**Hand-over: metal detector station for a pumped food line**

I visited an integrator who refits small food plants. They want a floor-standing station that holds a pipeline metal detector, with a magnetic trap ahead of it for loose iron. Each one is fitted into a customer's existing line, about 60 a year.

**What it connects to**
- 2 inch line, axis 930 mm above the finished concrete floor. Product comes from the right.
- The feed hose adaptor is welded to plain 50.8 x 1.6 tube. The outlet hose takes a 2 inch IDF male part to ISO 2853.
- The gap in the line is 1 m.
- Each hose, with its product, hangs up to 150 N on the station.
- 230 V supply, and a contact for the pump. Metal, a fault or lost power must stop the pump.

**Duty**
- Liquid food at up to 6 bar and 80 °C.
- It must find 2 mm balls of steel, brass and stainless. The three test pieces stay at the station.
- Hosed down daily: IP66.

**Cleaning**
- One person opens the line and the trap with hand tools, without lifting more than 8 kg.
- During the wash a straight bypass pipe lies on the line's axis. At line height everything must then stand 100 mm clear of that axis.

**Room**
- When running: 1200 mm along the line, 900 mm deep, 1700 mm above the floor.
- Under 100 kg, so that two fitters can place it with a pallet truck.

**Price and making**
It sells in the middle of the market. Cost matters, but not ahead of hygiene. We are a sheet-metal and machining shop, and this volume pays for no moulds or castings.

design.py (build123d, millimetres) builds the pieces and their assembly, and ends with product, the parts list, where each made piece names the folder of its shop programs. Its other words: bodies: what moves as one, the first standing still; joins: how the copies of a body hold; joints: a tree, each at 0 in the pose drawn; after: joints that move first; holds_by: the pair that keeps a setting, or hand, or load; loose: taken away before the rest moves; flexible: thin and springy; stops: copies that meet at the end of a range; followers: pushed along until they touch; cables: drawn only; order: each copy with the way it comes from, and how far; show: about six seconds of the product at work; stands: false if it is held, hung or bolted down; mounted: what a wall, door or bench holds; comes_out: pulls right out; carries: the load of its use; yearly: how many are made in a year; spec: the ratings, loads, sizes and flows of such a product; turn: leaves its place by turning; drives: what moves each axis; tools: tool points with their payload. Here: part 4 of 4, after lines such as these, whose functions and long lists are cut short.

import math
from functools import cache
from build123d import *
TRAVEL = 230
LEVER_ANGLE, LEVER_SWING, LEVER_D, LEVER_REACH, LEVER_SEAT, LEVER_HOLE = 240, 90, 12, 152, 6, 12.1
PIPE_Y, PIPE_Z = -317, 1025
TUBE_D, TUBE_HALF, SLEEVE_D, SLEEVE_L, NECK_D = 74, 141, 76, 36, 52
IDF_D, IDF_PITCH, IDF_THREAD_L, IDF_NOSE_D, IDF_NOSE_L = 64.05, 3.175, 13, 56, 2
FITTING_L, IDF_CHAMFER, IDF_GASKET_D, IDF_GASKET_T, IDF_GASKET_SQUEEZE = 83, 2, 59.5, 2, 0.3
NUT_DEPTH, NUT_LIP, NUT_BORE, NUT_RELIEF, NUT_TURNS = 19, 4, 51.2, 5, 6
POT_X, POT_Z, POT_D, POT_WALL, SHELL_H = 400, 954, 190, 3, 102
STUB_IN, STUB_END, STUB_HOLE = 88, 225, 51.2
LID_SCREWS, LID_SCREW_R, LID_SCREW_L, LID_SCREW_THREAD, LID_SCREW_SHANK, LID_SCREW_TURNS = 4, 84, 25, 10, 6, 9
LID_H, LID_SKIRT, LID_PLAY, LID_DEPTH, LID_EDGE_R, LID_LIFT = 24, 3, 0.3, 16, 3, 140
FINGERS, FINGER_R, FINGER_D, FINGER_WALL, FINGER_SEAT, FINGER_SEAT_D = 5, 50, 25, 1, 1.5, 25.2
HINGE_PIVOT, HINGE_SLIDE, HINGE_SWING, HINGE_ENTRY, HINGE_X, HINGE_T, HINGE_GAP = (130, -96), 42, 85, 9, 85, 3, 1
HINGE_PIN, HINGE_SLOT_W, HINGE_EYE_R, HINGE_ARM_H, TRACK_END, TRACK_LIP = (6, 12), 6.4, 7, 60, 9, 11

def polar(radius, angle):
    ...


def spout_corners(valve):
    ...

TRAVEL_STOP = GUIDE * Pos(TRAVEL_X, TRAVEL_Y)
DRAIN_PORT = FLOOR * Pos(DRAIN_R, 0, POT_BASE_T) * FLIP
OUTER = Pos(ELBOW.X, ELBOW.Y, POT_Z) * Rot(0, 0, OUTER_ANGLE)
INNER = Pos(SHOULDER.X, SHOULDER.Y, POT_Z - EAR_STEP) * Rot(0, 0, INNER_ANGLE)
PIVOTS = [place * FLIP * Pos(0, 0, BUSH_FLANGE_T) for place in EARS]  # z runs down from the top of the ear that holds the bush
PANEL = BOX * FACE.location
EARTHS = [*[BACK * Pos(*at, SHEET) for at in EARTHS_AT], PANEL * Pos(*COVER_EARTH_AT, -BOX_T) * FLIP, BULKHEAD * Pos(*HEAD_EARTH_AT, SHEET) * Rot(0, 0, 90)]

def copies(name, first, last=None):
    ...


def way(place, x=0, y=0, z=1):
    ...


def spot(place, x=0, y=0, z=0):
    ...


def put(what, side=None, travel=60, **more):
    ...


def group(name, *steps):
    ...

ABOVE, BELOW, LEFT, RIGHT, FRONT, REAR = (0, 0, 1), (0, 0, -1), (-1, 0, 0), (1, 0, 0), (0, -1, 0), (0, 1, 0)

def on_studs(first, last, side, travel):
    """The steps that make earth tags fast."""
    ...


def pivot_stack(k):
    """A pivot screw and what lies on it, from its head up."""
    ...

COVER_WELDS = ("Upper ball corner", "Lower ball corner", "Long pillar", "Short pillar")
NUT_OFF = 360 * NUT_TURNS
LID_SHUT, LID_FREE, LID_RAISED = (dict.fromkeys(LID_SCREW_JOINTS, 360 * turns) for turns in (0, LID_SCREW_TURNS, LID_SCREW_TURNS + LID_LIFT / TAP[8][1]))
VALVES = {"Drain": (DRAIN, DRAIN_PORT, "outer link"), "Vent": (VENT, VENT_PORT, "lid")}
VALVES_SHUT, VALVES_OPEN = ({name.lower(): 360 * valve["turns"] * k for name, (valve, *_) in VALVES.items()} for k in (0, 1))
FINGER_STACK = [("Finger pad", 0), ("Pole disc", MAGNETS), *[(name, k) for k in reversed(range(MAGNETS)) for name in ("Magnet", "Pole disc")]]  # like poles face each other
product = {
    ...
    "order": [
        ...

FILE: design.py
        group("outer link", put("Outer web-1"), put("Cradle cross-1", ABOVE, 80), put("Pivot ear-3", BELOW, 20), put("Pivot ear-4", ABOVE, 20)),
        *[group(f"pivot {k}", put(pivot_stack(k)[0]), *[put(copy, ABOVE, 35) for copy in pivot_stack(k)[1:]]) for k in range(1, len(PIVOTS) + 1)],
        put(copies("Pivot bush", 2), ABOVE, 15),
        *[step for name, link, first in (("@inner link", INNER, 1), ("@outer link", OUTER, 3)) for step in (
            put(name, way(link, *polar(1, 25)), 45), put(f"@pivot {first + 1}", BELOW, 28), put(f"@pivot {first}", BELOW, 28), put(copies("Pivot nut", first, first + 1), ABOVE, 15))],
        group("union", put("Union liner-1"), put("Union nut-1", RIGHT, 110)),
        group("pot", put("Pot shell-1"), put("Pot base-1", BELOW, 20), put(["Drain valve-1", "Drain spindle-1"], way(DRAIN_PORT), 20),
              put("Inlet stub-1", RIGHT, 20), put("@union", LEFT, 20), put("Pot neck-1", ABOVE, 30)),
        put("@pot", ABOVE, 80), put("Lid O-ring-1", ABOVE, 15),
        put("@carriage", FRONT, 240, aside={"Union nut-1": [NUT_TURNS * IDF_PITCH, 0, 0]}),
        *[put(name, path=[way(TRAVEL_STOP, z=35), [0, 0, 150]]) for name in ("Stop bush-1", "Travel screw-1")],
        group("lid", put("Lid-1"), put("Handle-1", ABOVE, 20), put(["Vent valve-1", "Vent spindle-1"], ABOVE, 50), put(copies("Finger", FINGERS), BELOW, 30),
              *[put(copies(name, FINGERS * k + 1, FINGERS * (k + 1)), BELOW, 130) for name, k in FINGER_STACK],
              put(copies("Finger plug", FINGERS), BELOW, 20)),
        put("@lid", ABOVE, LID_LIFT), put(copies("Lid screw", LID_SCREWS), ABOVE, 35),

        *[group(f"arm {k}", put(f"Hinge arm-{k}"), put(f"Hinge pin-{k}", side, 15)) for k, side in ((1, RIGHT), (2, LEFT))],
        group("cover", put("Box cover-1"), *[put(f"{name}-{k}", (s, -1, z), 15) for name, z in zip(COVER_WELDS, (1, -1)) for k, s in ((1, -1), (2, 1))],
              put("@arm 1", REAR, 70), put("@arm 2", REAR, 70), put(copies("Long pillar", 2) + copies("Short pillar", 2), REAR, 50), put(["Weld stud-4", *copies("Display standoff", 4)], way(EARTHS[3]), 50), *on_studs(4, 4, way(EARTHS[3]), 50),
              put("Window tape-1", way(PANEL, z=-1), 60), put("Window pane-1", way(PANEL, z=-1), 60), put("Display-1", way(PANEL, z=-1), 60), put(copies("Board screw", 11, 14), way(PANEL, z=-1), 30),
              put("Box gasket-1", REAR, 160), put("Keypad-1", FRONT, 10)),
        group("box", put("Box back-1"), put(copies("Weld stud", 3) + copies("Weld stud", 6, 7) + copies("Standoff", 5, 10), FRONT, 15),
              put("Box wall right-1", FRONT, 15), put("Box wall left-1", FRONT, 15), put(copies("Hinge track", 2), FRONT, 80), put("Box frame-1", FRONT, 15), put("Gland-2", BELOW, 30), put("Gland nut-2", path=[[0, 0, 25], [0, -130, 0]]),
              *on_studs(1, 3, FRONT, 160), put("Rail-1", FRONT, 160), *[put(copies(name, 6, 7), FRONT, 160) for name in ("Stud washer", "Stud nut")], put(["Circuit breaker-1", "Power supply-1"], FRONT, 160),
              put(["Mains inlet-1", "Relay socket-1"], REAR, 20), put(copies("Connector nut", 2), FRONT, 160), put("Main board-1", FRONT, 130), put(copies("Board screw", 5, 10), FRONT, 130),
              put("@cover", path=[[0, HINGE_ENTRY - HINGE_SLIDE, 0], [0, 0, TRACK_LIP + HINGE_SLOT_W], [0, -130, 0]]), put(copies("Sealing washer", 11, 14), REAR, 10), put(copies("Cover screw", 11, 14), REAR, 20)),
        put("@box", FRONT, 160), put(copies("Bolt", 4), FRONT, 40), put(copies("Lock nut", 6, 9), REAR, 20),

        *[step for k, metal in enumerate(("Steel", "Brass", "Stainless"), 1) for step in (
            group(f"rod {k}", put(f"Test rod-{k}"), put(f"{metal} sphere-1", BELOW, 20), put(f"Rod plug-{k}", BELOW, 20)), put(f"@rod {k}", ABOVE, 220))],
    ],
    "show": [
        {"move": VALVES_OPEN, "seconds": 0.4},
        {"move": {"steel rod": 200, **LID_FREE, "lock lever": LEVER_SWING}, "seconds": 0.8},
        {"move": {"lid": LID_LIFT, **LID_RAISED, "union nut": NUT_OFF}, "seconds": 0.9},
        {"move": {"shoulder": 35, "elbow": 75}, "seconds": 1.2},
        {"move": {"head slide": TRAVEL}, "seconds": 1},
        {"move": {"head slide": 0, "lid": 0, **LID_FREE, "steel rod": 0}, "seconds": 1},
        {"move": {"shoulder": 0, "elbow": 0, "lock lever": 0}, "seconds": 1.2},
        {"move": {"union nut": 0, **LID_SHUT, **VALVES_SHUT}, "seconds": 0.6},
    ],
    "carries": [{"on": ["Pot base-1"], "newtons": 150}, {"on": ["Product tube-1"], "newtons": 150}],  # the product and the adjoining hoses
    "stands": False,
    "mounted": copies("Anchor stud", 4),
    "spec": {
        "grams": 80000,
        "volts": 230, "watts": 20, "ip": 66,
        "flows": [{"of": "water", "bar": 6, "in": [POT_X + STUB_END - 5, PIPE_Y, PIPE_Z], "out": [5 - TUBE_HALF - FITTING_L, PIPE_Y, PIPE_Z], "bore": 25},
                  *[{"of": "water", "bar": 6, "in": spot(port, z=-5), "out": spot(port, *spout_corners(valve)[2][:2], valve["spout_z"] + 0.9 * valve["drop"]),
                     "open": {name.lower(): VALVES_OPEN[name.lower()]}, "shut": {name.lower(): 0}} for name, (valve, port, _) in VALVES.items()]],
    },
}
